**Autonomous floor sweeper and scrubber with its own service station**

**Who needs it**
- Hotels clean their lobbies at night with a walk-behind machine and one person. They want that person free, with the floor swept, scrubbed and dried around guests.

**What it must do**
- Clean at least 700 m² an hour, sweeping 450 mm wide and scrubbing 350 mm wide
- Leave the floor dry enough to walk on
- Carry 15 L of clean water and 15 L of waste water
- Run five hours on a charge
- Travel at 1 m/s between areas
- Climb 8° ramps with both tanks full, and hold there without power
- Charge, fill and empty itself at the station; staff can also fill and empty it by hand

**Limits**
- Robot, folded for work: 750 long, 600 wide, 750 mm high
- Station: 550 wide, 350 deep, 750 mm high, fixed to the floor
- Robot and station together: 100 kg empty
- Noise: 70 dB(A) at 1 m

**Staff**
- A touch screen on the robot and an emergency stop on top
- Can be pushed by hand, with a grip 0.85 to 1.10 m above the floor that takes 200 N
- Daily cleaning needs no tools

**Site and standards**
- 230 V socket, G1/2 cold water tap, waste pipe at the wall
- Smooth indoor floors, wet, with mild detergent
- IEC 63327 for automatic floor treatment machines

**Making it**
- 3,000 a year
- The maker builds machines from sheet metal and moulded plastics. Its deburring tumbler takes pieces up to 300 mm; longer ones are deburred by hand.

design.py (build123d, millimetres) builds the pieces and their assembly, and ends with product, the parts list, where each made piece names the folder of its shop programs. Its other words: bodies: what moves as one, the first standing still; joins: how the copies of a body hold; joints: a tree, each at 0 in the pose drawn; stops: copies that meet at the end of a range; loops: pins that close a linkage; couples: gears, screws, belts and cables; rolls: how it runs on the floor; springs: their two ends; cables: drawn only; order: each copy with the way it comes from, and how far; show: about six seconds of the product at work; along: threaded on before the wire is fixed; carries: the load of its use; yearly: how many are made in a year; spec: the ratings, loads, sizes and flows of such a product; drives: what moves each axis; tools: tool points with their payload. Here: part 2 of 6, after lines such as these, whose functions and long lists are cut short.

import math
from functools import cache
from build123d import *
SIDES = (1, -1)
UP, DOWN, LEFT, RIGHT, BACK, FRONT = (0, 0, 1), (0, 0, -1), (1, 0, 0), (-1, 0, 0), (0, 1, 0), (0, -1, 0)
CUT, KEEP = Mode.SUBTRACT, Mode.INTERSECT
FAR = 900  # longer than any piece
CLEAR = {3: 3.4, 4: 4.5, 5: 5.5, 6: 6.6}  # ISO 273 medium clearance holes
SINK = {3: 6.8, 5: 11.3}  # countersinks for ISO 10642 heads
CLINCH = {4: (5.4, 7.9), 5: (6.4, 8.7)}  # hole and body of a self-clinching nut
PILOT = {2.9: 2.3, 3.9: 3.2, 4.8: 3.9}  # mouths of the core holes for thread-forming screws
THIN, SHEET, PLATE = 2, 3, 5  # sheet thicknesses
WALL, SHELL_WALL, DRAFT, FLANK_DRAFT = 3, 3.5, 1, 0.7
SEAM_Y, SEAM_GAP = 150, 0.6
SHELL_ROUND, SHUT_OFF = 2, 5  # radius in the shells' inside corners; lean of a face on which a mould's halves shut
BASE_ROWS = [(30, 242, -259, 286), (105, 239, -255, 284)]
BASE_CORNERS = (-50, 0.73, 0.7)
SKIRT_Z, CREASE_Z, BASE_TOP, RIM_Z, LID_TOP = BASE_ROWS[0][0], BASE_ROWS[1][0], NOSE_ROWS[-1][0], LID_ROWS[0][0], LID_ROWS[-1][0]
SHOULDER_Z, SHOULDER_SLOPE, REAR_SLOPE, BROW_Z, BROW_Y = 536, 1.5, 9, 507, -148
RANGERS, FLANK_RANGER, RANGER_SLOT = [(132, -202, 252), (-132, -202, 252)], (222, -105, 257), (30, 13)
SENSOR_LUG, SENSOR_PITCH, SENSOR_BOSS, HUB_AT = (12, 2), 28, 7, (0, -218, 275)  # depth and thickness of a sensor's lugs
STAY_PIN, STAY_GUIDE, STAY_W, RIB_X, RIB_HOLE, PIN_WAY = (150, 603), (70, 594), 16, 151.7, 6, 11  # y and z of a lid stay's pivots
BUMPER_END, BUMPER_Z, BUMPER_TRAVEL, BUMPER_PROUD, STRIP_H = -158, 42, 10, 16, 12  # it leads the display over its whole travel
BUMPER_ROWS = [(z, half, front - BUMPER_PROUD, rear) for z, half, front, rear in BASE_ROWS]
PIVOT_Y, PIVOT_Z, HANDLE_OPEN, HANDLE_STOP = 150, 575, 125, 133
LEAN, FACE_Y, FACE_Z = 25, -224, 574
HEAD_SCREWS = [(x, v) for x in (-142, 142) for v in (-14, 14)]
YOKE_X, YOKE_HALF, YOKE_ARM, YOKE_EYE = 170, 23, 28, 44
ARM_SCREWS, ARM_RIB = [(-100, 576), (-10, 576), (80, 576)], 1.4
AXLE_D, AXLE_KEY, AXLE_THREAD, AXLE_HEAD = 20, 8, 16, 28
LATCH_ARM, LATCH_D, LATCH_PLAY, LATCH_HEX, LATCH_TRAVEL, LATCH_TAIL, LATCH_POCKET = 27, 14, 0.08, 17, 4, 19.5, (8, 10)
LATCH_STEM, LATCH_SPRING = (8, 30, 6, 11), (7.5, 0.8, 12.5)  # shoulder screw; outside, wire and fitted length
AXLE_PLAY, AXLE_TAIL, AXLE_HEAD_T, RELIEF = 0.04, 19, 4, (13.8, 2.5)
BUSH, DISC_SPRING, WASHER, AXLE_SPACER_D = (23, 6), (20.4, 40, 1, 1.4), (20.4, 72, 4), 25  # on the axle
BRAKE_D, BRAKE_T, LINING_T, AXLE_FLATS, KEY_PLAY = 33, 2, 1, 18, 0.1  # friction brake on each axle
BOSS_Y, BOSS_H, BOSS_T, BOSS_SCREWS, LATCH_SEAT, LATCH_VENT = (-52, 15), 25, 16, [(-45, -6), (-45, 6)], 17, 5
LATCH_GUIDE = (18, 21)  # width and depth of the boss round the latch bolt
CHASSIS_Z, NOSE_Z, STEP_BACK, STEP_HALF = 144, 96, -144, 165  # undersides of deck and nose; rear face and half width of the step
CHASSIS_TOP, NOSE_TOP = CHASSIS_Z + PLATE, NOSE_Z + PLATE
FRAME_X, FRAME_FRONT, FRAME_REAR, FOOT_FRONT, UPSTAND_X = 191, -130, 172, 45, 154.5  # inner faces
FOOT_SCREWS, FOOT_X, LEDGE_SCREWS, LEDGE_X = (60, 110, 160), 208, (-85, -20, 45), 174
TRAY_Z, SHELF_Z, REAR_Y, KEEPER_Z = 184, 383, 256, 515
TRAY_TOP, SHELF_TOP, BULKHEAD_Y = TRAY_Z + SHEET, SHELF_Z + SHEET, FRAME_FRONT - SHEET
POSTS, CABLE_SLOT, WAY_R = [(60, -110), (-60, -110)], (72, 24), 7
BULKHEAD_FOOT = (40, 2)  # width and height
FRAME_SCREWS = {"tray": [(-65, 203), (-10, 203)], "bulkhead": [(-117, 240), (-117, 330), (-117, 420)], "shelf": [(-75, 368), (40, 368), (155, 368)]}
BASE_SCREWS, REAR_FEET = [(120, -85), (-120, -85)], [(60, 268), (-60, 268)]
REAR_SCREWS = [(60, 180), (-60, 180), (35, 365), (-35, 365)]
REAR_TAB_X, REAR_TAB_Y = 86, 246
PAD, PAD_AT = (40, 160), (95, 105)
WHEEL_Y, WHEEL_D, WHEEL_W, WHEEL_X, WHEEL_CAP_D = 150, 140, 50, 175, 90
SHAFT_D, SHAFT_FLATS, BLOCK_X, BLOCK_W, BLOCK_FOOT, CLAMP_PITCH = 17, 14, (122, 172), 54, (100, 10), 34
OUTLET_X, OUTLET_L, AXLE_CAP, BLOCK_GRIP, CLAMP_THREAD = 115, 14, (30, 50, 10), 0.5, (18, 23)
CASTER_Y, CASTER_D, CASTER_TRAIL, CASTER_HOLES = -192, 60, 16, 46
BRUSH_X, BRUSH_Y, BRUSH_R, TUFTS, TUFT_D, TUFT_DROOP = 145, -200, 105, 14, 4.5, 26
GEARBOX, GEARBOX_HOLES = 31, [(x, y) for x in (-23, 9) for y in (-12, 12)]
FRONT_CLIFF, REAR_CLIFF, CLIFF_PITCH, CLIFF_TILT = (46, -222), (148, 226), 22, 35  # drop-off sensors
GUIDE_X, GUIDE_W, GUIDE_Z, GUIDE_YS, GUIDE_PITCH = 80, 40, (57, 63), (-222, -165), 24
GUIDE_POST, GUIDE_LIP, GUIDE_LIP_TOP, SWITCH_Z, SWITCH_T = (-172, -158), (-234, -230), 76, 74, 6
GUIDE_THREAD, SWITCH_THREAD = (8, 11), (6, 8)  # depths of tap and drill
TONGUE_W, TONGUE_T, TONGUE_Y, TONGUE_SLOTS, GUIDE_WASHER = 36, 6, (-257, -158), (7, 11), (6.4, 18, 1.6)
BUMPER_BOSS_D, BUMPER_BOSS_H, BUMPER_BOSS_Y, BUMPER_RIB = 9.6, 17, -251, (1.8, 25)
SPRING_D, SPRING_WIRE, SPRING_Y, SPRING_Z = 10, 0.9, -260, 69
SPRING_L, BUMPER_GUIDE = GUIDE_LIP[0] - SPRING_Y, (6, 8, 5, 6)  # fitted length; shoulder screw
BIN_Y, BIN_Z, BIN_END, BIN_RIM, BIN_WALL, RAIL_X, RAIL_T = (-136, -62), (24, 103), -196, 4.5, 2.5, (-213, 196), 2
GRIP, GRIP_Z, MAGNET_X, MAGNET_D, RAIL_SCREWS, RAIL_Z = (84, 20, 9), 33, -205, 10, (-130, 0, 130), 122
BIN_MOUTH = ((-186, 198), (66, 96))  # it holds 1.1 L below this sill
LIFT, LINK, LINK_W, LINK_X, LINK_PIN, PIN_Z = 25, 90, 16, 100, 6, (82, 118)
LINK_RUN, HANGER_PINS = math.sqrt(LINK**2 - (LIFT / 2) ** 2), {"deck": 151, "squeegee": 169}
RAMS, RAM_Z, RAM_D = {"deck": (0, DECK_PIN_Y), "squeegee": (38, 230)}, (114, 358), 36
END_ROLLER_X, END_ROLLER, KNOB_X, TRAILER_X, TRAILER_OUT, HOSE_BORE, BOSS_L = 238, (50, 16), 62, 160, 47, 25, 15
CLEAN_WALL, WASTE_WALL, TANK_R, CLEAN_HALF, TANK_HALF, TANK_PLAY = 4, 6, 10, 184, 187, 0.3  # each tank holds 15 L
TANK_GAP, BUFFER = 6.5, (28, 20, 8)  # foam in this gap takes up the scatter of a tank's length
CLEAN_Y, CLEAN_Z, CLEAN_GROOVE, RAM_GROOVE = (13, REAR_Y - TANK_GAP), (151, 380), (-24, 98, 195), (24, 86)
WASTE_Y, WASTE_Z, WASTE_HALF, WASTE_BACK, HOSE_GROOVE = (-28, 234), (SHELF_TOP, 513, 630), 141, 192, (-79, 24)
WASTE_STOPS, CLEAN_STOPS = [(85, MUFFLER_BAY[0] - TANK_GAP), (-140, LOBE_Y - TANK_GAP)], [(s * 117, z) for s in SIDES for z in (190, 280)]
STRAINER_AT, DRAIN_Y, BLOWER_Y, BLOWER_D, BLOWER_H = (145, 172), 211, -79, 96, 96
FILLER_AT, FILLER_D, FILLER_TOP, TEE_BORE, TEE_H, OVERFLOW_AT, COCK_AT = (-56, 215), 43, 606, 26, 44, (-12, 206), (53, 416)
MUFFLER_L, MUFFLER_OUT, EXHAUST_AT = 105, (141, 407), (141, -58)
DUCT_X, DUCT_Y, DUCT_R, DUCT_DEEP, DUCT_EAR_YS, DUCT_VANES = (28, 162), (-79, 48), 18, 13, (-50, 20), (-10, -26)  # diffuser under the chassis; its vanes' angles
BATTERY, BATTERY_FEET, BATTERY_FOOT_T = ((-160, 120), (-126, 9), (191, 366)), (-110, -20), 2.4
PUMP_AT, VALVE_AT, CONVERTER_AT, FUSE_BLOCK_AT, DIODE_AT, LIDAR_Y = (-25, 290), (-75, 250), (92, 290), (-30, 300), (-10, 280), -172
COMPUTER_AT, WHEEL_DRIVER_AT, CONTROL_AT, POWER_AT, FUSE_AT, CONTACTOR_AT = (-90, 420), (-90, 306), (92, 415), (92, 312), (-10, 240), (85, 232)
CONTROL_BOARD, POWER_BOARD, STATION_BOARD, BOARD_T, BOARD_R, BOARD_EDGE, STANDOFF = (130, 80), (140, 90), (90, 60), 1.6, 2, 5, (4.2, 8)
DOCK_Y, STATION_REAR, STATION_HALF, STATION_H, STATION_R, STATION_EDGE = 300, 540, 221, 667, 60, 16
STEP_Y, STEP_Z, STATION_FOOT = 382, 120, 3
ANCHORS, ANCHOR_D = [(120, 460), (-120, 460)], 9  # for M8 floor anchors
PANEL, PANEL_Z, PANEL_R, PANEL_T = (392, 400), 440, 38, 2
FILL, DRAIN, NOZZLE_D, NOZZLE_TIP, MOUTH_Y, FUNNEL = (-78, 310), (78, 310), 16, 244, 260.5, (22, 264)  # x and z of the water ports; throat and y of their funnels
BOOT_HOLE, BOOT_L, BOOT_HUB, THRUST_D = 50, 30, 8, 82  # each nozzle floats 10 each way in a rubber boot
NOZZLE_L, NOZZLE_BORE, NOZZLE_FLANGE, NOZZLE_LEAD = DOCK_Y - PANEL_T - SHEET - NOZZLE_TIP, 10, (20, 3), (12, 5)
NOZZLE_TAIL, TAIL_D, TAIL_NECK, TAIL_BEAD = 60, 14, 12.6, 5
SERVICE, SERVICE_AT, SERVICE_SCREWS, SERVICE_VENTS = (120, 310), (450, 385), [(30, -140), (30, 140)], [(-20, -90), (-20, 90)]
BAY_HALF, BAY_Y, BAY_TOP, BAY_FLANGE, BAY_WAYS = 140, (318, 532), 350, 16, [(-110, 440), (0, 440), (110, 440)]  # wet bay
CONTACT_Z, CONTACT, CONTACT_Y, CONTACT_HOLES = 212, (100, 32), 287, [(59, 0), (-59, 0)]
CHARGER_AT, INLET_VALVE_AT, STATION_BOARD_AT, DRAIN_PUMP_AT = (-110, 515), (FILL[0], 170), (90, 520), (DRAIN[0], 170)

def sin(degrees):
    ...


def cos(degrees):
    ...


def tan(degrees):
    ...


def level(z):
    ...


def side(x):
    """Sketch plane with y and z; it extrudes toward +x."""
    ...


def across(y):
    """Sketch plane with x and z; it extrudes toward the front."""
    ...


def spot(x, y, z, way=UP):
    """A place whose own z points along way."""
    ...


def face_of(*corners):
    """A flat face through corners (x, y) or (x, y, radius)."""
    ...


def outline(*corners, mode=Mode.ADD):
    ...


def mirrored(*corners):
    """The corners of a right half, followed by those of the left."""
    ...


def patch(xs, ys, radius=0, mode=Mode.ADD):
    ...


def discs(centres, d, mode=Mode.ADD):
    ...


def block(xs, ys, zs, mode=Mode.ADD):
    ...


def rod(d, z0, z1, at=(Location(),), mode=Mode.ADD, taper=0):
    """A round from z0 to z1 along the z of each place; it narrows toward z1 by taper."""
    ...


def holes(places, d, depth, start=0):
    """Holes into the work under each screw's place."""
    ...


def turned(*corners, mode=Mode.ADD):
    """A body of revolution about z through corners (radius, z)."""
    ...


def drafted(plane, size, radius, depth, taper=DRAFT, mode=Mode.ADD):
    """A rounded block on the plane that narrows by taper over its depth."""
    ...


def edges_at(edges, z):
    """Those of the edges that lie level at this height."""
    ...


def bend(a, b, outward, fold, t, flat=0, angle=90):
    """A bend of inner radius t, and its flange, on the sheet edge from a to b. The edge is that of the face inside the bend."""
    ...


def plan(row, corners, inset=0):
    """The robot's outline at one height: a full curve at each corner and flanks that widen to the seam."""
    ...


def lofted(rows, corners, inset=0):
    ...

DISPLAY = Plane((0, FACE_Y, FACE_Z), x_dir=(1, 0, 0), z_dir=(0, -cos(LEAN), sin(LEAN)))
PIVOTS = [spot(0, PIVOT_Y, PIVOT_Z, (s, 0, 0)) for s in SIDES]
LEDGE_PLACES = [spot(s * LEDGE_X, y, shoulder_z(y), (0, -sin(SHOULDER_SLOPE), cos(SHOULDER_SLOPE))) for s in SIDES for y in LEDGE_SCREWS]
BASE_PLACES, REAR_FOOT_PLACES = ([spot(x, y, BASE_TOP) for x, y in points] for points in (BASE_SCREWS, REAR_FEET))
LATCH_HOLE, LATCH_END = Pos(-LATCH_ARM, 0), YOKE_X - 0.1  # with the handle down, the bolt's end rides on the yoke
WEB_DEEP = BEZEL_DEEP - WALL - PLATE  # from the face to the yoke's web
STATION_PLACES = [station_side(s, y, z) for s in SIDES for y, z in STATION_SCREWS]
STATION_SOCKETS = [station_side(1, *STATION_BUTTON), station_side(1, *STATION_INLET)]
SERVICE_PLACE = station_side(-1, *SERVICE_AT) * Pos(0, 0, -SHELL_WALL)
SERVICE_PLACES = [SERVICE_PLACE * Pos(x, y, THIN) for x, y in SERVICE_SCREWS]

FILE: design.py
def on_wall(y, centre, *offsets):
    """Places that face the front, round a centre (x, z) on an upright sheet at y."""
    return [spot(centre[0] + dx, y, centre[1] + dz, FRONT) for dx, dz in offsets]


def board_holes(size):
    return [(a * (size[0] / 2 - BOARD_EDGE), b * (size[1] / 2 - BOARD_EDGE)) for a in SIDES for b in SIDES]


def raised(places, height):
    return [place * Pos(0, 0, height) for place in places]


LUG = 3  # thickness of a bought unit's fixing lugs
CHARGER_HOLES, INLET_VALVE_HOLES, DRAIN_PUMP_HOLES = [(x, z) for x in (-45, 45) for z in (-115, 115)], [(-28, 0), (28, 0)], [(-42, 0), (42, 0)]
STATION_WALL = STATION_REAR - 2 * THIN
STATION_UNITS = [*on_wall(STATION_WALL, CHARGER_AT, *CHARGER_HOLES), *on_wall(STATION_WALL, INLET_VALVE_AT, *INLET_VALVE_HOLES), *on_wall(STATION_WALL, DRAIN_PUMP_AT, *DRAIN_PUMP_HOLES)]
STATION_STANDOFFS = on_wall(STATION_WALL + THIN, STATION_BOARD_AT, *board_holes(STATION_BOARD))
EARTH_PLACE = spot(185, STATION_WALL, 220, FRONT)
BAY_PLACES = [*on_wall(STATION_WALL - THIN, (0, 0), *((s * (BAY_HALF + 11), z) for s, z in ((1, 50), (1, 315), (-1, 185), (-1, 315)))), *(spot(BAY_HALF + 11, y, STATION_FOOT + 2 * THIN) for y in (410, 500))]
BAY_WAY_PLACES = [spot(x, y, BAY_TOP) for x, y in BAY_WAYS]
STATION_FEET = [spot(s * 180, y, STATION_FOOT) for s in SIDES for y in (STEP_Y + 18, STATION_REAR - 16)]
NOZZLE_PLACES = [spot(x, NOZZLE_TIP + NOZZLE_L, z, FRONT) for x, z in (FILL, DRAIN)]


@cache
def make_station_frame():
    half = STATION_HALF - SHELL_WALL - 2 * THIN - 0.12
    low, high = STATION_FOOT + 2 * THIN, STATION_H - SHELL_WALL - 2
    with BuildPart() as part:
        with BuildSketch(across(STATION_WALL + THIN)):
            outline(*mirrored((half - 8, low), (half - 8, low + 8, 1), (half, low + 8), (half, high - 70), (half - 4, high - 70, 1), (half - 4, high, 52)))
            discs([INLET_VALVE_AT, DRAIN_PUMP_AT], 23, CUT)
            with Locations((10, 400)), GridLocations(12, 0, 9, 1):  # air for the charger
                SlotOverall(50, 5, rotation=90, mode=CUT)
            with Locations((STATION_BOARD_AT[0], 610)), GridLocations(12, 0, 9, 1):
                SlotOverall(50, 5, rotation=90, mode=CUT)
        extrude(amount=THIN)
        bend((8 - half, STATION_WALL, low), (half - 8, STATION_WALL, low), DOWN, FRONT, THIN, STATION_WALL - STEP_Y - 10)
        for s in SIDES:
            bend((s * half, STATION_WALL, low + 8), (s * half, STATION_WALL, high - 70), (s, 0, 0), FRONT, THIN, 90 if s > 0 else 146, 90 + DRAFT)
        with BuildSketch(SERVICE_PLACE):
            RectangleRounded(SERVICE[0] - 20, SERVICE[1] - 54, 8)
        extrude(amount=4, both=True, mode=CUT)
        holes(STATION_PLACES + SERVICE_PLACES + BAY_PLACES, CLINCH[4][0], 8)
        holes([Pos(x, y, STATION_FOOT + THIN) for x, y in ANCHORS], ANCHOR_D, THIN)
        with BuildSketch(STATION_SOCKETS[1]), Locations((-40, 0)):  # clears the mains inlet
            SlotCenterToCenter(80, 32)
        extrude(amount=-10, mode=CUT)
        holes([*STATION_UNITS, EARTH_PLACE], CLINCH[4][0], THIN)
        rod(STANDOFF[0], 0, THIN, STATION_STANDOFFS, CUT)
    return part.part


@cache
def make_wet_bay():
    """Walls the water off from the mains side; its left wall reaches down and braces the frame's back against its floor."""
    half, roof, foot, (front, rear) = BAY_HALF - 2 * THIN, BAY_TOP - THIN, STATION_FOOT + 3 * THIN, BAY_Y
    toe, knee = STEP_Y + 14, STEP_Z + 20
    with BuildPart() as part:
        block((-half, half), (front, rear), (roof, BAY_TOP))
        for s, lower in zip(SIDES, ([(toe, knee, 20), (toe, foot), (rear, foot, 3)], [(rear, knee, 3)])):
            bend((s * half, front, roof), (s * half, rear, roof), (s, 0, 0), DOWN, THIN)
            with BuildSketch(side(s * BAY_HALF)):
                outline((front, roof - THIN), (front, knee, 6), *lower, (rear, roof - THIN))
            extrude(amount=-s * THIN)
            bend((s * BAY_HALF, rear, lower[-1][1] + 30), (s * BAY_HALF, rear, roof - 20), BACK, (s, 0, 0), THIN, BAY_FLANGE)
        bend((BAY_HALF, toe, foot), (BAY_HALF, rear - 10, foot), DOWN, LEFT, THIN, BAY_FLANGE)
        holes(BAY_PLACES, CLEAR[4], THIN)
        holes(BAY_WAY_PLACES, GROMMET_D, THIN)
    return part.part


BOOT_END = SHEET + PANEL_T + BOOT_L
TAIL_GROOVES = [(BOOT_END - BOOT_HUB, BOOT_END), (BOOT_END + TAIL_BEAD, NOZZLE_TAIL - TAIL_BEAD)]


@cache
def make_dock_nozzle():
    """Enters a water port of the robot. One groove takes the boot; the other, behind a bead, a 12 mm hose with its clip."""
    r, bore, tail, neck, flange, flange_t = NOZZLE_D / 2, NOZZLE_BORE / 2, TAIL_D / 2, TAIL_NECK / 2, NOZZLE_FLANGE[0] / 2, NOZZLE_FLANGE[1]
    grooves = [corner for a, b in TAIL_GROOVES for corner in ((tail, -a), (neck, -a), (neck, -b), (tail, -b))]
    with BuildPart() as part:
        turned((bore, NOZZLE_L), (NOZZLE_LEAD[0] / 2, NOZZLE_L), (r, NOZZLE_L - NOZZLE_LEAD[1]), (r, flange_t), (flange - 0.5, flange_t), (flange, flange_t - 0.5), (flange, 0), (tail, 0),
               *grooves, (tail, 3 - NOZZLE_TAIL), (tail - 1, -NOZZLE_TAIL), (bore, -NOZZLE_TAIL))
    return part.part


@cache
def make_thrust_plate():
    """Slides on the station's panel, keeps the nozzle square and takes the docking push."""
    with BuildPart() as part:
        with BuildSketch():
            Circle(THRUST_D / 2)
            Circle(TAIL_D / 2 + 0.1, mode=CUT)
        extrude(amount=SHEET)
    return part.part


# ---------------------------------------------------------------- Handle yoke and axles

def from_display(v, deep):
    """y and z of a point v up the display and deep behind its face."""
    return FACE_Y + v * sin(LEAN) + deep * cos(LEAN), FACE_Z + v * cos(LEAN) - deep * sin(LEAN)


@cache
def make_yoke():
    """A stem runs in each bowed slot; the left bolt drops into the round hole when the handle is up."""
    half, back, arm_z = YOKE_X - PLATE, WEB_DEEP + PLATE, ARM_SCREWS[0][1]
    with BuildPart() as part:
        with BuildSketch(DISPLAY.offset(-back)):
            Rectangle(2 * half, 2 * YOKE_HALF)
            discs(HEAD_SCREWS, CLEAR[4], CUT)
        extrude(amount=PLATE)
        for s in SIDES:
            bend(*((s * half, *from_display(v, back)) for v in (-YOKE_HALF, YOKE_HALF)), (s, 0, 0), -DISPLAY.z_dir, PLATE)
            with BuildSketch(side(s * YOKE_X)):
                outline(from_display(-YOKE_HALF, back + PLATE), (*from_display(-YOKE_HALF, back + 14), 10), (-150, arm_z - YOKE_ARM, 60), (PIVOT_Y, arm_z - YOKE_ARM), (PIVOT_Y, arm_z + YOKE_ARM),
                        (-140, arm_z + YOKE_ARM, 40), (*from_display(YOKE_HALF, back + 14), 10), from_display(YOKE_HALF, back + PLATE))
                discs([(PIVOT_Y, PIVOT_Z)], 2 * YOKE_EYE)
                discs([(PIVOT_Y, PIVOT_Z)], BUSH[0], CUT)
                discs(ARM_SCREWS, CLEAR[5], CUT)
                SlotArc(Edge.make_circle(LATCH_ARM, Plane((PIVOT_Y, PIVOT_Z, 0)), 180, 180 + HANDLE_STOP), LATCH_STEM[0] + 0.3, mode=CUT)
                if s > 0:
                    discs([(PIVOT_Y - LATCH_ARM * cos(HANDLE_OPEN), PIVOT_Z - LATCH_ARM * sin(HANDLE_OPEN))], LATCH_D + 0.3, CUT)
            extrude(amount=s * PLATE)
    return part.part


# The brake: a lining is bonded to each face of the yoke's eyes, and a disc spring squeezes them with 1000 N between a spacer and a disc that are keyed to the axle.
# Four faces at a radius of 14 and a friction of 0.25 give 14 N m; the handle's weight gives 9.3 N m at most, so it stays wherever it is let go.
AXLE_X, LINING_XS = UPSTAND_X + SHEET, (YOKE_X - LINING_T, YOKE_X + PLATE)  # the axle's shoulder; the linings' inner faces
BRAKE_X = LINING_XS[1] + LINING_T
AXLE_L, AXLE_SPACER_L = BRAKE_X + BRAKE_T + DISC_SPRING[3] + WASHER[2] - AXLE_X, LINING_XS[0] - AXLE_X
FLATS_L = AXLE_L - WASHER[2]
AXLE_PLACES, BOSS_HOLES = raised(PIVOTS, AXLE_X), [Pos(*point) for point in BOSS_SCREWS]
LATCHES, BOSS_PLACES = [place * LATCH_HOLE for place in AXLE_PLACES], [place * hole for place in AXLE_PLACES for hole in BOSS_HOLES]
LATCH_COLLAR, LATCH_SPRING_PLACE = YOKE_X - LATCH_TRAVEL - AXLE_X, LATCHES[0] * Pos(0, 0, LATCH_POCKET[1] + 0.12 - LATCH_TAIL - LATCH_SPRING[2])


@cache
def make_handle_axle():
    """Hollow for the display cable; an 8 mm key fits its hexagon. Screwed home, it sets the brake's disc spring."""
    r, thread, head, neck, top = (AXLE_D - AXLE_PLAY) / 2, AXLE_THREAD / 2, AXLE_HEAD / 2, RELIEF[0] / 2, AXLE_L + AXLE_HEAD_T
    with BuildPart() as part:
        turned((0, -AXLE_TAIL), (thread - 1, -AXLE_TAIL), (thread, 1 - AXLE_TAIL), (thread, -RELIEF[1]), (neck, -RELIEF[1]), (neck, 0), (r - 0.5, 0), (r, 0.5), (r, AXLE_L),
               (head, AXLE_L), (head, top - 0.5), (head - 0.5, top), (0, top))
        with BuildSketch():
            RegularPolygon(AXLE_KEY / 2, 6, major_radius=False)
        extrude(amount=40, both=True, mode=CUT)
        for s in SIDES:
            block((s * AXLE_FLATS / 2, s * r), (-r, r), (0, FLATS_L), CUT)
    return part.part


def keyed_bore(play):
    """The section that fits over the axle's flats."""
    with BuildSketch(mode=Mode.PRIVATE) as bore:
        Circle((AXLE_D + play) / 2)
        Rectangle(AXLE_FLATS + play, FAR, mode=KEEP)
    return bore.sketch


@cache
def make_axle_spacer():
    """Its flange is the brake's inner face."""
    r, flange, neck = AXLE_SPACER_D / 2, BRAKE_D / 2, AXLE_SPACER_L - BRAKE_T
    with BuildPart() as part:
        turned((0, 0), (r - 0.5, 0), (r, 0.5), (r, neck), (flange, neck), (flange, AXLE_SPACER_L), (0, AXLE_SPACER_L))
        extrude(keyed_bore(KEY_PLAY), AXLE_SPACER_L, mode=CUT)
    return part.part


@cache
def make_brake_disc():
    with BuildPart() as part:
        rod(BRAKE_D, 0, BRAKE_T)
        extrude(keyed_bore(2 * KEY_PLAY), BRAKE_T, mode=CUT)
    return part.part


@cache
def make_handle_boss():
    """Screwed behind the frame's upstand: the axle's M16 x 1.5 nut and the guide of the latch bolt, deeper there because the waste tank leaves room."""
    with BuildPart() as part:
        block(BOSS_Y, (-BOSS_H / 2, BOSS_H / 2), (-BOSS_T, 0))
        block((-LATCH_ARM - LATCH_GUIDE[0] / 2, -LATCH_ARM + LATCH_GUIDE[0] / 2), (-BOSS_H / 2, BOSS_H / 2), (-LATCH_GUIDE[1], 0))
        holes([Location()], AXLE_THREAD, BOSS_T)
        holes(BOSS_HOLES, 5, BOSS_T)
        holes([LATCH_HOLE], LATCH_D, LATCH_SEAT)
        rod(LATCH_D - 0.2, -LATCH_SEAT, -LATCH_SEAT - 2.8, [LATCH_HOLE], CUT, 59)
        holes([LATCH_HOLE], LATCH_VENT, LATCH_GUIDE[1])
    return part.part


@cache
def make_latch_bolt():
    """The left one slides: its hexagon stops on the upstand and on the yoke, and the spring lies in its tail. The right one is bonded in its boss, and only carries its stem and cap."""
    r, end, (pocket, deep) = (LATCH_D - LATCH_PLAY) / 2, LATCH_END - AXLE_X, LATCH_POCKET
    with BuildPart() as part:
        turned((0, -LATCH_TAIL), (r - 0.5, -LATCH_TAIL), (r, 0.5 - LATCH_TAIL), (r, end - 0.5), (r - 0.5, end), (0, end))
        with BuildSketch():
            RegularPolygon(LATCH_HEX / 2, 6, major_radius=False)
        extrude(amount=LATCH_COLLAR)
        rod(pocket, -LATCH_TAIL, deep - LATCH_TAIL, mode=CUT)
        rod(pocket, deep - LATCH_TAIL, deep + 1 - LATCH_TAIL, mode=CUT, taper=59)
        rod(LATCH_STEM[2], -LATCH_TAIL, end, mode=CUT)
    return part.part


@cache
def make_latch_plate():
    """The disc spring's washer; it also steadies the latch's stem."""
    with BuildPart() as part:
        with BuildSketch():
            Circle(WASHER[1] / 2)
            Circle(WASHER[0] / 2, mode=CUT)
            discs([(-LATCH_ARM, 0)], LATCH_STEM[0] + 0.5, CUT)
        extrude(amount=WASHER[2])
    return part.part


def coil(d, wire, length):
    with BuildPart() as part:
        rod(d, 0, length)
        rod(d - 2 * wire, 0, length, mode=CUT)
    return part.part


@cache
def make_latch_spring():
    return coil(*LATCH_SPRING)


# ---------------------------------------------------------------- Chassis and frame

def gearbox_place(s):
    return Pos(s * BRUSH_X, BRUSH_Y, 0) * Rot(0, 0, 90 - 90 * s)


def outside_frame(points, sides=SIDES):
    return [spot(s * (FRAME_X + SHEET), y, z, (s, 0, 0)) for s in sides for y, z in points]


def inside_frame(centre, *offsets):
    return [spot(FRAME_X, centre[0] + dy, centre[1] + dz, RIGHT) for dy, dz in offsets]


FOOT_PLACES = [spot(s * FOOT_X, y, CHASSIS_TOP + SHEET) for s in SIDES for y in FOOT_SCREWS]
BLOCK_PLACES = [spot(s * sum(BLOCK_X) / 2, WHEEL_Y, WHEEL_D / 2) for s in SIDES]
BLOCK_HOLES = [spot(x, y * (BLOCK_FOOT[0] / 2 - 10), CHASSIS_Z - BLOCK_FOOT[1] - WHEEL_D / 2, DOWN) for x in (-15, 15) for y in SIDES]
CLAMP_HOLES = [spot(0, y * CLAMP_PITCH / 2, -SHAFT_FLATS / 2 - AXLE_CAP[2], DOWN) for y in SIDES]
BLOCK_SCREWS, CLAMP_SCREWS = ([place * hole for place in BLOCK_PLACES for hole in group] for group in (BLOCK_HOLES, CLAMP_HOLES))
HANGER_PLACES = [spot(s * 70, y, CHASSIS_Z - SHEET, DOWN) for s in SIDES for y in (148, 172)]
CASTER_PLACES = [spot(a * CASTER_HOLES / 2, CASTER_Y + b * CASTER_HOLES / 2, NOSE_Z - SHEET, DOWN) for a in SIDES for b in SIDES]
GEARBOX_PLACES = [spot(s * (BRUSH_X + x), BRUSH_Y + y, NOSE_Z, DOWN) for s in SIDES for x, y in GEARBOX_HOLES if x < 0 or y > 0]
GUIDE_BLOCKS = [Pos(s * GUIDE_X, 0) for s in SIDES]
POST_HOLES, GUIDE_HOLES = [spot(s * GUIDE_PITCH / 2, sum(GUIDE_POST) / 2, GUIDE_Z[0], DOWN) for s in SIDES], [spot(0, y, GUIDE_Z[0], DOWN) for y in GUIDE_YS]
PEG_HOLE, BUMP_SWITCH_HOLE = spot(0, GUIDE_LIP[0], SPRING_Z, FRONT), spot(0, GUIDE_POST[1], SWITCH_Z, BACK)
TONGUE_HOLES = [spot(s * GUIDE_PITCH / 2, BUMPER_BOSS_Y, GUIDE_Z[0], DOWN) for s in SIDES]
GUIDE_SCREWS, GUIDE_PLACES, PEG_PLACES, SWITCH_PLACES, TONGUE_PLACES = (
    [place * hole for place in GUIDE_BLOCKS for hole in group] for group in (POST_HOLES, GUIDE_HOLES, [PEG_HOLE], [BUMP_SWITCH_HOLE], TONGUE_HOLES))
DUCT_SLANT = (EXHAUST_AT[0] - DUCT_R - DUCT_X[0]) / (DUCT_Y[1] - EXHAUST_AT[1] + 10)
DUCT_EARS = [[(DUCT_X[0] + (DUCT_Y[1] - y) * DUCT_SLANT - 9, y), (DUCT_X[1] + 7, y)] for y in DUCT_EAR_YS]
DUCT_PLACES = [spot(x, y, CHASSIS_Z - THIN, DOWN) for ears in DUCT_EARS for x, y in ears]
CLIFFS = [spot(s * FRONT_CLIFF[0], FRONT_CLIFF[1], NOSE_Z, DOWN) for s in SIDES] + [spot(s * REAR_CLIFF[0], REAR_CLIFF[1], CHASSIS_Z, DOWN) * Rot(0, 0, -s * 90) for s in SIDES]
CLIFF_PLACES = [place * Pos(s * CLIFF_PITCH / 2, 0) for place in CLIFFS for s in SIDES]
RAIL_PLACES = [spot(x, STEP_BACK + RAIL_T, RAIL_Z, BACK) for x in RAIL_SCREWS]
POST_PLACES = [spot(x, y, CHASSIS_TOP) for x, y in POSTS]
REAR_TOP_PLACES = [spot(s * REAR_TAB_X, REAR_TAB_Y, SHELF_TOP + THIN) for s in SIDES]
BATTERY_PLACES, BATTERY_PEGS = ([spot(x, y, TRAY_TOP) for x in (BATTERY[0][0] - 8, BATTERY[0][1] + 8)] for y in BATTERY_FEET)
LIDAR_PLACES = [spot(s * 34, LIDAR_Y, TRAY_TOP) for s in SIDES]
BLOWER_HOLES = [(x, y) for x in (-43, 43) for y in (-38, 38)]
BLOWER_PLACES = [spot(x, BLOWER_Y + y, SHELF_TOP) for x, y in BLOWER_HOLES]
CONVERTER_HOLES, FUSE_BLOCK_HOLES = ((-56, 0), (56, 0)), ((-46, 0), (46, 0))
SUPPLY_UNITS = outside_frame([(y + dy, z) for (y, z), offsets in ((CONVERTER_AT, CONVERTER_HOLES), (FUSE_BLOCK_AT, FUSE_BLOCK_HOLES)) for dy, _ in offsets], [-1])
FLANK_SENSORS = [spot(s * (FRAME_X + STANDOFF[1] + sum(SENSOR_LUG)), *FLANK_RANGER[1:], (s, 0, 0)) for s in SIDES]
FLANK_STANDOFFS = [spot(s * FRAME_X, FLANK_RANGER[1], FLANK_RANGER[2] + k * SENSOR_PITCH / 2, (s, 0, 0)) for s in SIDES for k in SIDES]
STAY_GUIDES = [spot(s * UPSTAND_X, *STAY_GUIDE, (-s, 0, 0)) for s in SIDES]
PUMP_HOLES, VALVE_PITCH = ((-22, 20), (22, 20)), 40
WATER_UNITS = [*inside_frame(PUMP_AT, *PUMP_HOLES), *inside_frame(VALVE_AT, (-VALVE_PITCH / 2, 0), (VALVE_PITCH / 2, 0))]
CASE_HOLES, PAIR_HOLES = [(x, z) for x in (-76, 76) for z in (-35, 35)], [(-34, 0), (34, 0)]
DIODE_PLACES, FRAME_WAYS = outside_frame([(DIODE_AT[0] + dy, DIODE_AT[1]) for dy, _ in PAIR_HOLES], [1]), outside_frame([(-94, 342)], [1])
BULKHEAD_UNITS = [place for centre, offsets in ((COMPUTER_AT, CASE_HOLES), (WHEEL_DRIVER_AT, CASE_HOLES), (FUSE_AT, PAIR_HOLES), (CONTACTOR_AT, PAIR_HOLES)) for place in on_wall(BULKHEAD_Y, centre, *offsets)]
STANDOFFS = [*on_wall(FRAME_FRONT, CONTROL_AT, *board_holes(CONTROL_BOARD)), *on_wall(FRAME_FRONT, POWER_AT, *board_holes(POWER_BOARD))]
CONTACT_PLACES = [spot(x, REAR_Y + THIN, CONTACT_Z, BACK) for x, _ in CONTACT_HOLES]
DRAIN_EARS = (-19, 19)
DRAIN_SCREWS = [spot(DRAIN[0], REAR_Y + THIN, DRAIN[1] + dz, BACK) for dz in DRAIN_EARS]
HOSE_WINDOW = ((-24, 62), (194, 260))
TRAY_WAY, BULKHEAD_WAY, GROMMET_D = ((122, 176), (-88, -37)), ((129, 171), (197, 257)), 12  # for the harness
NOSE_WAYS = [spot(s * 116, -170, NOSE_TOP) for s in SIDES]
STEP_WAYS, REAR_WAYS = [spot(s * 85, STEP_BACK + RAIL_T, RAIL_Z, BACK) for s in SIDES], [spot(x, REAR_Y + THIN, 262, BACK) for x in (82, 56)]


@cache
def make_chassis():
    front, step_front = STEP_BACK + PLATE, STEP_BACK - PLATE
    left = [(STEP_HALF, front), (STEP_HALF, front + 14, 8), (202, -100, 15), (202, FOOT_FRONT - 6, 3), (218, FOOT_FRONT - 6, 3), (218, 180, 20), (150, 252, 40), (75, 275, 30)]
    motor_bay = [(-202, FOOT_FRONT - 6, 3), (-202, 24, 3), (-88, 24, 8), (-88, -52, 8), (-202, -52, 3)]
    right = [(-c[0], *c[1:]) for c in reversed(left)]
    with BuildPart() as part:
        with BuildSketch(level(CHASSIS_Z)):
            outline(*left, *right[:4], *motor_bay, *right[5:])
            discs([RAMS["deck"]], RAM_D + 4, CUT)
            discs([EXHAUST_AT], HOSE_BORE, CUT)
            patch(*HOSE_WINDOW, 8, CUT)
            with Locations((0, POSTS[0][1])):
                RectangleRounded(*CABLE_SLOT, WAY_R, mode=CUT)
        extrude(amount=PLATE)
        bend((-STEP_HALF, front, CHASSIS_Z), (STEP_HALF, front, CHASSIS_Z), FRONT, DOWN, PLATE, CHASSIS_Z - NOSE_TOP - 2 * PLATE)
        bend((-STEP_HALF, step_front, NOSE_TOP + PLATE), (STEP_HALF, step_front, NOSE_TOP + PLATE), DOWN, FRONT, PLATE)
        with BuildSketch(level(NOSE_Z)):
            outline(*mirrored((STEP_HALF, step_front - PLATE), (STEP_HALF, -200, 15), (142, -220, 30), (70, -230, 60)))
        extrude(amount=PLATE)
        holes(STEP_WAYS + NOSE_WAYS, GROMMET_D, RAIL_T + PLATE)
        holes(FOOT_PLACES + BLOCK_SCREWS, 5, 15)
        holes(GUIDE_SCREWS, 5, NOSE_TOP - GUIDE_Z[0])
        holes(HANGER_PLACES + CASTER_PLACES + RAIL_PLACES + POST_PLACES, 5, 8)
        holes(BASE_PLACES + GEARBOX_PLACES + DUCT_PLACES + REAR_FOOT_PLACES, 4, WALL + PLATE)
        holes(CLIFF_PLACES, 3, PLATE)
    return part.part


def hanger_pins(lift):
    return [(HANGER_PINS[lift], z - LIFT / 2) for z in PIN_Z]


@cache
def make_link_hanger():
    ys, half, top = (HANGER_PINS["deck"] - 13, HANGER_PINS["squeegee"] + 13), LINK_X - 2 * SHEET, CHASSIS_Z - SHEET
    with BuildPart() as part:
        block((-half, half), ys, (top, CHASSIS_Z))
        for s in SIDES:
            bend((s * half, ys[0], top), (s * half, ys[1], top), (s, 0, 0), DOWN, SHEET)
            with BuildSketch(side(s * LINK_X)):
                outline((ys[0], top - SHEET), (ys[0], PIN_Z[0] - 23, 8), (ys[1], PIN_Z[0] - 23, 8), (ys[1], top - SHEET))
                discs(hanger_pins("deck") + hanger_pins("squeegee"), 5, CUT)
            extrude(amount=-s * SHEET)
        holes(HANGER_PLACES, CLEAR[5], SHEET)
    return part.part


@cache
def make_lift_link():
    with BuildPart() as part:
        with BuildSketch():
            SlotCenterToCenter(LINK, LINK_W)
            discs([(s * LINK / 2, 0) for s in SIDES], LINK_PIN + 2, CUT)
        extrude(amount=SHEET)
    return part.part


def block_profile():
    """Corners (y, z, radius) of the axle block's extrusion and of its void."""
    top, half, (foot, foot_t), groove, sole = CHASSIS_Z - WHEEL_D / 2, BLOCK_W / 2, BLOCK_FOOT, SHAFT_D / 2 + 0.2, BLOCK_GRIP - SHAFT_FLATS / 2
    return (mirrored((groove, SHAFT_FLATS / 2, 0.5), (groove, sole, 0.5), (half, sole, 1), (half, top - foot_t, 4), (foot / 2, top - foot_t, 1), (foot / 2, top, 1)),
            mirrored((half - 9, 20, 6), (half - 9, top - foot_t, 6)))


@cache
def make_axle_block():
    """Hangs under the chassis; its groove takes the upper flat of the hub motor's axle."""
    (outside, void), sole = block_profile(), raised(CLAMP_HOLES, -AXLE_CAP[2] - BLOCK_GRIP)
    with BuildPart() as part:
        with BuildSketch(side(0)):
            outline(*outside)
            outline(*void, mode=CUT)
        extrude(amount=(BLOCK_X[1] - BLOCK_X[0]) / 2, both=True)
        holes(BLOCK_HOLES, CLEAR[5], BLOCK_FOOT[1])
        holes(sole, 6, CLAMP_THREAD[0])
        holes(sole, 5, CLAMP_THREAD[1])
    return part.part


@cache
def make_axle_cap():
    with BuildPart() as part:
        with BuildSketch(level(-SHAFT_FLATS / 2)):
            Rectangle(*AXLE_CAP[:2])
        extrude(amount=-AXLE_CAP[2])
        holes(CLAMP_HOLES, CLEAR[6], AXLE_CAP[2])
    return part.part


LEDGE = Pos(0, SEAM_Y, SHOULDER_Z - SHELL_WALL) * Rot(SHOULDER_SLOPE, 0, 0)  # underside of the shell's shoulder

def side_frame(s):
    on_ledge = lambda x, y, z: (LEDGE * Pos(s * x, y - SEAM_Y, z)).position
    yz = lambda point: (point.Y, point.Z)
    first, root, last, foot_z, inner = -100, -90, 96, CHASSIS_TOP + 2 * SHEET, UPSTAND_X + 2 * SHEET
    down = on_ledge(0, 0, -1) - on_ledge(0, 0, 0)
    with BuildPart() as part:
        with BuildSketch(side(s * FRAME_X)):
            outline((FRAME_FRONT, TRAY_Z, 5), (FOOT_FRONT - 16, TRAY_Z, 8), (FOOT_FRONT, foot_z + 8, 4), (FOOT_FRONT, foot_z), (FRAME_REAR, foot_z), (FRAME_REAR, KEEPER_Z - SHEET), (last + 12, KEEPER_Z - SHEET),
                    (last + 12, KEEPER_Z - 10, 3), (last, KEEPER_Z - 10, 3), yz(on_ledge(0, last, -2 * SHEET)), yz(on_ledge(0, first, -2 * SHEET)), (first, 495, 10), (FRAME_FRONT, 445, 20))
            for zs in ((215, 335), (400, 485)):  # windows
                patch((45, 140), zs, 15, CUT)
            patch((-85, 10), (400, 485), 15, CUT)
            discs([point for points in FRAME_SCREWS.values() for point in points], CLEAR[5], CUT)
        extrude(amount=s * SHEET)
        bend((s * (FRAME_X + SHEET), FOOT_FRONT, foot_z), (s * (FRAME_X + SHEET), FRAME_REAR, foot_z), DOWN, (s, 0, 0), SHEET, 20)
        bend((s * FRAME_X, last + 12, KEEPER_Z - SHEET), (s * FRAME_X, FRAME_REAR, KEEPER_Z - SHEET), UP, (-s, 0, 0), SHEET, 16)  # keeps the waste tank down
        bend(on_ledge(FRAME_X, first, -2 * SHEET), on_ledge(FRAME_X, last, -2 * SHEET), -down, (-s, 0, 0), SHEET)
        with BuildSketch(LEDGE):
            outline(*((s * x, y - SEAM_Y, r) for x, y, r in ((FRAME_X - SHEET, first, 0), (FRAME_X - SHEET, last, 0), (inner, last, 0), (inner, root, 0), (inner + 5, root, 2), (inner + 5, first, 4))))
        extrude(amount=-SHEET)
        bend(on_ledge(inner, root, 0), on_ledge(inner, last, 0), (-s, 0, 0), -down, SHEET)
        with BuildSketch(side(s * UPSTAND_X)):  # carries the handle
            outline(yz(on_ledge(0, root, SHEET)), yz(on_ledge(0, last, SHEET)), (last, PIVOT_Z - 30, 3), (PIVOT_Y + 24, PIVOT_Z - 30, 12), (PIVOT_Y + 24, PIVOT_Z + 20, 12), (last + 14, PIVOT_Z + 20, 20),
                    (STAY_GUIDE[0] + 18, STAY_GUIDE[1] + 12, 12), (STAY_GUIDE[0] - 18, STAY_GUIDE[1] + 12, 15), (root, PIVOT_Z - 30, 6))
            discs([(PIVOT_Y, PIVOT_Z)], AXLE_THREAD + 0.3, CUT)
            discs([(PIVOT_Y - LATCH_ARM, PIVOT_Z)], LATCH_D + 0.3, CUT)
            discs([(PIVOT_Y + y, PIVOT_Z + z) for y, z in BOSS_SCREWS], CLEAR[5], CUT)
            discs([STAY_GUIDE], CLINCH[5][0], CUT)
        extrude(amount=s * SHEET)
        holes(FOOT_PLACES, CLEAR[5], SHEET)
        holes(LEDGE_PLACES, CLINCH[4][0], 8)
        holes(WATER_UNITS + SUPPLY_UNITS + DIODE_PLACES, CLINCH[4][0], SHEET)
        holes(FRAME_WAYS, GROMMET_D, SHEET)
        rod(STANDOFF[0], 0, SHEET, FLANK_STANDOFFS, CUT)
    return part.part


@cache
def make_left_frame():
    return side_frame(1)


@cache
def make_right_frame():
    return side_frame(-1)


@cache
def make_tray():
    half, ys = FRAME_X - 2 * SHEET, (-84, CLEAN_Y[0] - TANK_PLAY)  # its rear edge holds the clean tank against the rear plate
    with BuildPart() as part:
        with BuildSketch(level(TRAY_Z)):
            outline(*mirrored((half, ys[1]), (half, ys[0]), (half - 4, ys[0], 1.5), (half - 4, -206, 105)))
            discs([(0, LIDAR_Y)], 46, CUT)
            discs(POSTS, CLEAR[5], CUT)
            discs([(STRAINER_AT[0], PUMP_AT[0])], 14, CUT)
            patch(*TRAY_WAY, WAY_R, CUT)
        extrude(amount=SHEET)
        for s in SIDES:
            bend((s * half, ys[0], TRAY_TOP), (s * half, ys[1], TRAY_TOP), (s, 0, 0), UP, SHEET, 22)
        holes(outside_frame(FRAME_SCREWS["tray"]), CLINCH[5][0], 2 * SHEET)
        holes(BATTERY_PLACES + BATTERY_PEGS, CLINCH[5][0], SHEET)
        holes(LIDAR_PLACES, CLINCH[4][0], SHEET)
    return part.part


@cache
def make_bulkhead():
    """Stands on the tray with a foot beside each post, and carries the caster's load to the side frames. It is pressed down while its screws are tightened."""
    half, zs, post_x, (wide, high) = FRAME_X - 2 * SHEET, (222, 438), POSTS[0][0], BULKHEAD_FOOT
    edge, heel, toe = TRAY_TOP + high, post_x - wide / 2, post_x + wide / 2
    foot = [(heel - high, edge, 2), (heel, TRAY_TOP, 2), (toe, TRAY_TOP, 2), (toe + high, edge, 2)]
    with BuildPart() as part:
        with BuildSketch(across(FRAME_FRONT)):
            outline(*mirrored(*foot, (half - 8, edge, 4), (half - 8, zs[0], 2), (half, zs[0]), (half, zs[1]), (half - 8, zs[1], 2), (half - 8, 470, 12)))
            patch(*BULKHEAD_WAY, WAY_R, CUT)
        extrude(amount=SHEET)
        for s in SIDES:
            bend((s * half, FRAME_FRONT, zs[0]), (s * half, FRAME_FRONT, zs[1]), (s, 0, 0), BACK, SHEET, 21)
        holes(outside_frame(FRAME_SCREWS["bulkhead"]), CLINCH[5][0], 2 * SHEET)
        holes(BULKHEAD_UNITS, CLINCH[4][0], SHEET)
        rod(STANDOFF[0], 0, SHEET, STANDOFFS, CUT)
    return part.part


@cache
def make_shelf():
    half, ys, ear = FRAME_X - 2 * SHEET, (-95, FRAME_REAR), 12
    stops = [(x, y + SHEET) for x, y in WASTE_STOPS]
    with BuildPart() as part:
        with BuildSketch(level(SHELF_Z)):
            outline(*mirrored((half - 4, FRAME_FRONT + 3, 5), (half - 4, ys[0], 1.5), (half, ys[0]), (half, ys[1]), (half - 4, ys[1], 1.5), (half - 4, 200, 20), (120, REAR_Y - 3, 30)))
            for x, y in RAMS.values():  # lanced for the actuators' ears
                patch((x - 58, x + 1.5 * SHEET), (y - ear - 4, y + ear + 4), 1.5, CUT)
                for s in SIDES:
                    patch((x, x + 9), sorted((y + s * ear, y + s * (ear + 4))), 0, CUT)
            patch((-24, 20), (194, 244), 8, CUT)
            discs([(DRAIN[0], DRAIN_Y)], 28, CUT)
            discs([FILLER_AT], 44, CUT)
            discs([(MUFFLER_OUT[0], BLOWER_Y)], 38, CUT)
            for x, y in stops:  # lanced for the waste tank's stops
                patch((x - 19, x + 19), (y - 35, y), 0, CUT)
                for dx in (-19, 15):
                    patch((x + dx, x + dx + 4), (y - 7, y + 4), 0, CUT)
        extrude(amount=SHEET)
        for s in SIDES:
            bend((s * half, ys[0], SHELF_Z), (s * half, ys[1], SHELF_Z), (s, 0, 0), DOWN, SHEET, 20)
        for x, y in stops:
            bend((x - 15, y, SHELF_TOP), (x + 15, y, SHELF_TOP), FRONT, UP, SHEET, 25)
        for x, y in RAMS.values():
            bend((x + 1.5 * SHEET, y - ear, SHELF_Z), (x + 1.5 * SHEET, y + ear, SHELF_Z), RIGHT, DOWN, SHEET)
            with BuildSketch(side(x - SHEET / 2)):
                outline((y - ear, SHELF_Z - SHEET), (y - ear, RAM_Z[1] - 10, 8), (y + ear, RAM_Z[1] - 10, 8), (y + ear, SHELF_Z - SHEET))
                discs([(y, RAM_Z[1])], LINK_PIN + 0.2, CUT)
            extrude(amount=SHEET)
        holes(outside_frame(FRAME_SCREWS["shelf"]), CLINCH[5][0], 2 * SHEET)
        holes(BLOWER_PLACES, CLINCH[4][0], SHEET)
        holes(REAR_TOP_PLACES, 3, THIN + SHEET)
    return part.part


@cache
def make_rear_plate():
    low, high, tab = BASE_TOP + 2 * THIN, SHELF_TOP - THIN, 14
    feet = [x for x, y in REAR_FEET]
    with BuildPart() as part:
        with BuildSketch(across(REAR_Y + THIN)):
            outline((feet[1] - tab, low), (feet[1] + tab, low), (feet[1] + tab, 188, 10), (feet[0] - tab, 188, 10), (feet[0] - tab, low), (feet[0] + tab, low), (feet[0] + tab, low + 8, 3),
                    *mirrored((132, low + 8, 8), (132, 300, 30), (REAR_TAB_X + tab, high - 20, 10), (REAR_TAB_X + tab, high), (REAR_TAB_X - tab, high), (REAR_TAB_X - tab, high - 6, 3)), (feet[1] - tab, low + 8, 3))
            discs([FILL], 44, CUT)
            discs([DRAIN], 28, CUT)
            discs(REAR_SCREWS, CLINCH[4][0], CUT)
        extrude(amount=THIN)
        for x in feet:
            bend((x - tab, REAR_Y + THIN, low), (x + tab, REAR_Y + THIN, low), DOWN, BACK, THIN, 14)
        for x in (REAR_TAB_X, -REAR_TAB_X):  # these lie on the shelf and stop the waste tank
            stop_y = WASTE_Y[1] + 0.5 + 2 * THIN
            bend((x - tab, REAR_Y, high), (x + tab, REAR_Y, high), UP, FRONT, THIN, REAR_Y - THIN - stop_y)
            bend((x - tab, stop_y, SHELF_TOP + THIN), (x + tab, stop_y, SHELF_TOP + THIN), FRONT, UP, THIN, 20)
        holes(raised(REAR_FOOT_PLACES, THIN) + DRAIN_SCREWS, CLEAR[4], THIN)
        holes(REAR_TOP_PLACES, CLEAR[3], THIN)
        holes(CONTACT_PLACES, CLINCH[4][0], THIN)
        holes(REAR_WAYS, GROMMET_D, THIN)
    return part.part


BUFFERS = [spot(x, y, SHELF_TOP + 18, BACK) for x, y in WASTE_STOPS] + [spot(x, REAR_Y, z, FRONT) for x, z in CLEAN_STOPS]


@cache
def make_tank_buffer():
    """Drawn free; the tank squeezes it by a fifth."""
    with BuildPart() as part:
        with BuildSketch():
            RectangleRounded(*BUFFER[:2], 3)
        extrude(amount=BUFFER[2])
    return part.part


@cache
def make_tank_pad():
    with BuildPart() as part:
        with BuildSketch():
            RectangleRounded(*PAD, 6)
        extrude(amount=CLEAN_Z[0] - CHASSIS_TOP)
    return part.part


def duct_body(inset=0):
    """A fan that lies against the chassis; an inset one runs past the open top and rear."""
    (right, left), (front, rear) = DUCT_X, DUCT_Y

    def section(z):
        less, end = inset + (CHASSIS_Z - z) * tan(DRAFT), rear + inset - (CHASSIS_Z - z) * tan(SHUT_OFF)
        slant = lambda y: right + (rear - y) * DUCT_SLANT + less * math.hypot(1, DUCT_SLANT)
        return level(z) * face_of((slant(front + less), front + less, DUCT_R - less), (left - less, front + less, DUCT_R - less), (left - less, end), (slant(end), end))
    return Solid.make_loft([section(z).outer_wire() for z in (CHASSIS_Z - DUCT_DEEP + inset, CHASSIS_Z + inset)], True)


@cache
def make_exhaust_duct():
    """Carries the blower's air over the roller's hood and lets it out behind, through 1400 mm2 at 10 m/s."""
    floor = CHASSIS_Z - DUCT_DEEP + THIN
    walled = lambda edges: edges.sort_by(Axis.Y)[:-1]  # all but the open rear
    with BuildPart() as part:
        add(duct_body())
        fillet(walled(edges_at(part.edges(), floor - THIN)), 1.5 * THIN)
        with BuildSketch(level(CHASSIS_Z)):
            for inner, outer in DUCT_EARS:
                SlotCenterPoint(((inner[0] + outer[0]) / 2, inner[1]), outer, 11)
        extrude(amount=-THIN)
        add(duct_body(THIN), mode=CUT)
        fillet(walled(edges_at(part.edges(), floor)), THIN / 2)
        for angle in DUCT_VANES:
            drafted(Plane(Pos(*EXHAUST_AT, floor - 0.5) * Rot(0, 0, -angle) * Pos(0, 65)), (1.5, 70), 0, DUCT_DEEP - THIN, 0.6)
            fillet(edges_at(part.edges(Select.LAST), floor), THIN / 4)
        holes(DUCT_PLACES, CLEAR[4], THIN)
    return part.part


# ---------------------------------------------------------------- Bumper and bin

BUMPER_TOP = NOSE_TOP + 0.2 + WALL
BUMPER_PEGS = [spot(s * GUIDE_X, SPRING_Y, SPRING_Z, BACK) for s in SIDES]


@cache
def make_bumper():
    peg, (rib, reach) = SPRING_D - 2 * SPRING_WIRE - 0.2, BUMPER_RIB
    with BuildPart() as room:
        add(lofted(BUMPER_ROWS, BASE_CORNERS, WALL))
        block((-FAR, FAR), (-FAR, FAR), (BUMPER_TOP - WALL, FAR), CUT)
        fillet(edges_at(room.edges(), BUMPER_TOP - WALL), WALL / 2)
        with BuildSketch(level(GUIDE_Z[0])), Locations(*(Pos(place.position.X, BUMPER_BOSS_Y - PILOT[4.8]) for place in TONGUE_PLACES)):
            outline(*mirrored((rib / 2, 0), (rib / 2 + reach * tan(0.6), -reach)))
        extrude(amount=BUMPER_TOP - GUIDE_Z[0], taper=-0.6, mode=CUT)
        fillet(room.edges(Select.NEW), WALL / 4)
        rod(BUMPER_BOSS_D, 0, -BUMPER_BOSS_H, TONGUE_PLACES, CUT, -0.6)  # bosses for the tongues, each on a rib from the wall and the rim
        rod(SPRING_D, 0, -10, BUMPER_PEGS, CUT, -1)  # seats and pegs of the springs
        fillet(room.edges(Select.NEW), WALL / 4)
        rod(peg, 0, 3, BUMPER_PEGS, CUT, 5)
    with BuildPart() as bay:  # the top is a rim that ends under the base shell
        add(lofted(BASE_ROWS, BASE_CORNERS, WALL))
        block((-FAR, FAR), (-FAR, FAR), (NOSE_Z, FAR), KEEP)
    with BuildPart() as part:
        add(lofted(BUMPER_ROWS, BASE_CORNERS))
        block((-FAR, FAR), (-FAR, BUMPER_END), (BUMPER_Z, BUMPER_TOP), KEEP)
        add([room.part, bay.part], mode=CUT)
        rod(PILOT[4.8], 0, THIN - BUMPER_BOSS_H, TONGUE_PLACES, CUT, 0.5)
        rod(peg - 3, 3, -4, BUMPER_PEGS, CUT, 1)
    return part.part


def guide_profile():
    """Corners (y, z, radius) of the guide block's extrusion: a post behind the brush motor, a sole under it and a lip for the spring."""
    (low, high), (front, lip), (post, rear) = GUIDE_Z, GUIDE_LIP, GUIDE_POST
    return [(front, low, 1), (rear, low, 1), (rear, NOSE_Z, 0.5), (post, NOSE_Z, 0.5), (post, high, 4), (lip, high, 2), (lip, GUIDE_LIP_TOP, 1), (front, GUIDE_LIP_TOP, 1)]


@cache
def make_guide_block():
    """Hangs under the nose; like the bumper, its switch and the brush motor, it comes off from below."""
    with BuildPart() as part:
        with BuildSketch(side(0)):
            outline(*guide_profile())
        extrude(amount=GUIDE_W / 2, both=True)
        with Locations(*POST_HOLES):
            CounterSinkHole(CLEAR[5] / 2, SINK[5] / 2, NOSE_Z - GUIDE_Z[0], 90)
        holes(GUIDE_HOLES, 5, GUIDE_THREAD[0])
        holes(GUIDE_HOLES[1:], 4.2, GUIDE_THREAD[1])
        holes([PEG_HOLE], 4, GUIDE_LIP[1] - GUIDE_LIP[0])
        holes([BUMP_SWITCH_HOLE], 3, SWITCH_THREAD[0])
        holes([BUMP_SWITCH_HOLE], 2.5, SWITCH_THREAD[1])
    return part.part


@cache
def make_bumper_tongue():
    """Slides under a guide block on two screws 57 apart, 18 above the middle of the strip. The wide rear slot lets the bumper swing when one corner is hit; the rear end trips the switch."""
    r = BUMPER_GUIDE[0] / 2
    with BuildPart() as part:
        with BuildSketch(level(GUIDE_Z[0])):
            patch((-TONGUE_W / 2, TONGUE_W / 2), TONGUE_Y, 3)
            discs([(s * GUIDE_PITCH / 2, BUMPER_BOSS_Y) for s in SIDES], CLEAR[5], CUT)
            for y, wide in zip(GUIDE_YS, TONGUE_SLOTS):
                patch((-wide / 2, wide / 2), (y - BUMPER_TRAVEL - r, y + r), r, CUT)
        extrude(amount=-TONGUE_T)
    return part.part


@cache
def make_bumper_strip():
    foot = BUMPER_Z - STRIP_H
    row = lambda inset: Face(plan((foot, *BUMPER_ROWS[0][1:]), BASE_CORNERS, inset))
    with BuildPart() as part:
        extrude(row(-1), STRIP_H, dir=UP)
        extrude(row(WALL + 0.6), STRIP_H + 8, dir=UP)  # tongue inside the bumper
        extrude(row(WALL + 2.6), STRIP_H + 8, dir=UP, mode=CUT)
        block((-FAR, FAR), (BUMPER_END, FAR), (0, FAR), CUT)
    return part.part


BIN_MID = sum(BIN_Y) / 2


def bin_flank(y, z):
    """x of the bin's visible end, which follows the skirt."""
    return 237.5 - (BIN_Y[1] - y) * tan(6) - (BIN_Z[1] - z) * tan(DRAFT)


def bin_body(inset=0, top=BIN_Z[1]):
    def section(z):
        less = inset + (BIN_Z[1] - z) * tan(DRAFT)
        y0, y1, r = BIN_Y[0] + less, BIN_Y[1] - less, 7 - inset
        return level(z) * face_of((BIN_END + less, y0, r), (bin_flank(y0, z) - inset, y0, r), (bin_flank(y1, z) - inset, y1, r), (BIN_END + less, y1, r))
    return Solid.make_loft([section(z).outer_wire() for z in (BIN_Z[0] + inset, top)], True)


BIN_END_WAY = Vector(1, -tan(6), -tan(DRAFT)).normalized()
GRIP_PLACE = spot(bin_flank(BIN_MID, GRIP_Z), BIN_MID, GRIP_Z, BIN_END_WAY)


@cache
def make_bin():
    with BuildPart() as part:
        add(bin_body())
        with BuildSketch(level(BIN_Z[1])):  # rim that slides in the rail; its wide end is the stop
            patch((RAIL_X[0], 226), (BIN_Y[0] - BIN_RIM, BIN_Y[1] + BIN_RIM), 3)
            patch((RAIL_X[1], 226), (BIN_MID, BIN_Y[1] + BIN_RIM + 2), 0)
        extrude(amount=-BIN_WALL)
        fillet(edges_at(part.edges(Select.NEW), BIN_Z[1] - BIN_WALL), BIN_WALL / 2)
        rod(MAGNET_D + 4, BIN_Z[1], BIN_Z[1] - 5, [Pos(MAGNET_X, BIN_MID)], taper=2)
        rod(MAGNET_D + 0.1, BIN_Z[1], BIN_Z[1] - 3, [Pos(MAGNET_X, BIN_MID)], CUT)
        add(bin_body(BIN_WALL, BIN_Z[1] + 1), mode=CUT)
        fillet(edges_at(part.edges(), BIN_Z[0] + BIN_WALL), BIN_WALL / 2)
        with BuildSketch(across(BIN_Y[1] + 1)):  # mouth toward the roller
            patch(*BIN_MOUTH, 8)
        extrude(amount=8, mode=CUT)
    return part.part


@cache
def make_bin_grip():
    """A shallow scoop for the fingertips."""
    *size, deep = GRIP
    with BuildPart() as part:
        drafted(Plane.XY, size, 4, deep, -2)
        drafted(level(BIN_WALL), [v - 4.5 for v in size], 2, 7, -2, CUT)
        fillet(edges_at(part.edges(), BIN_WALL), BIN_WALL / 4)
    return part.part
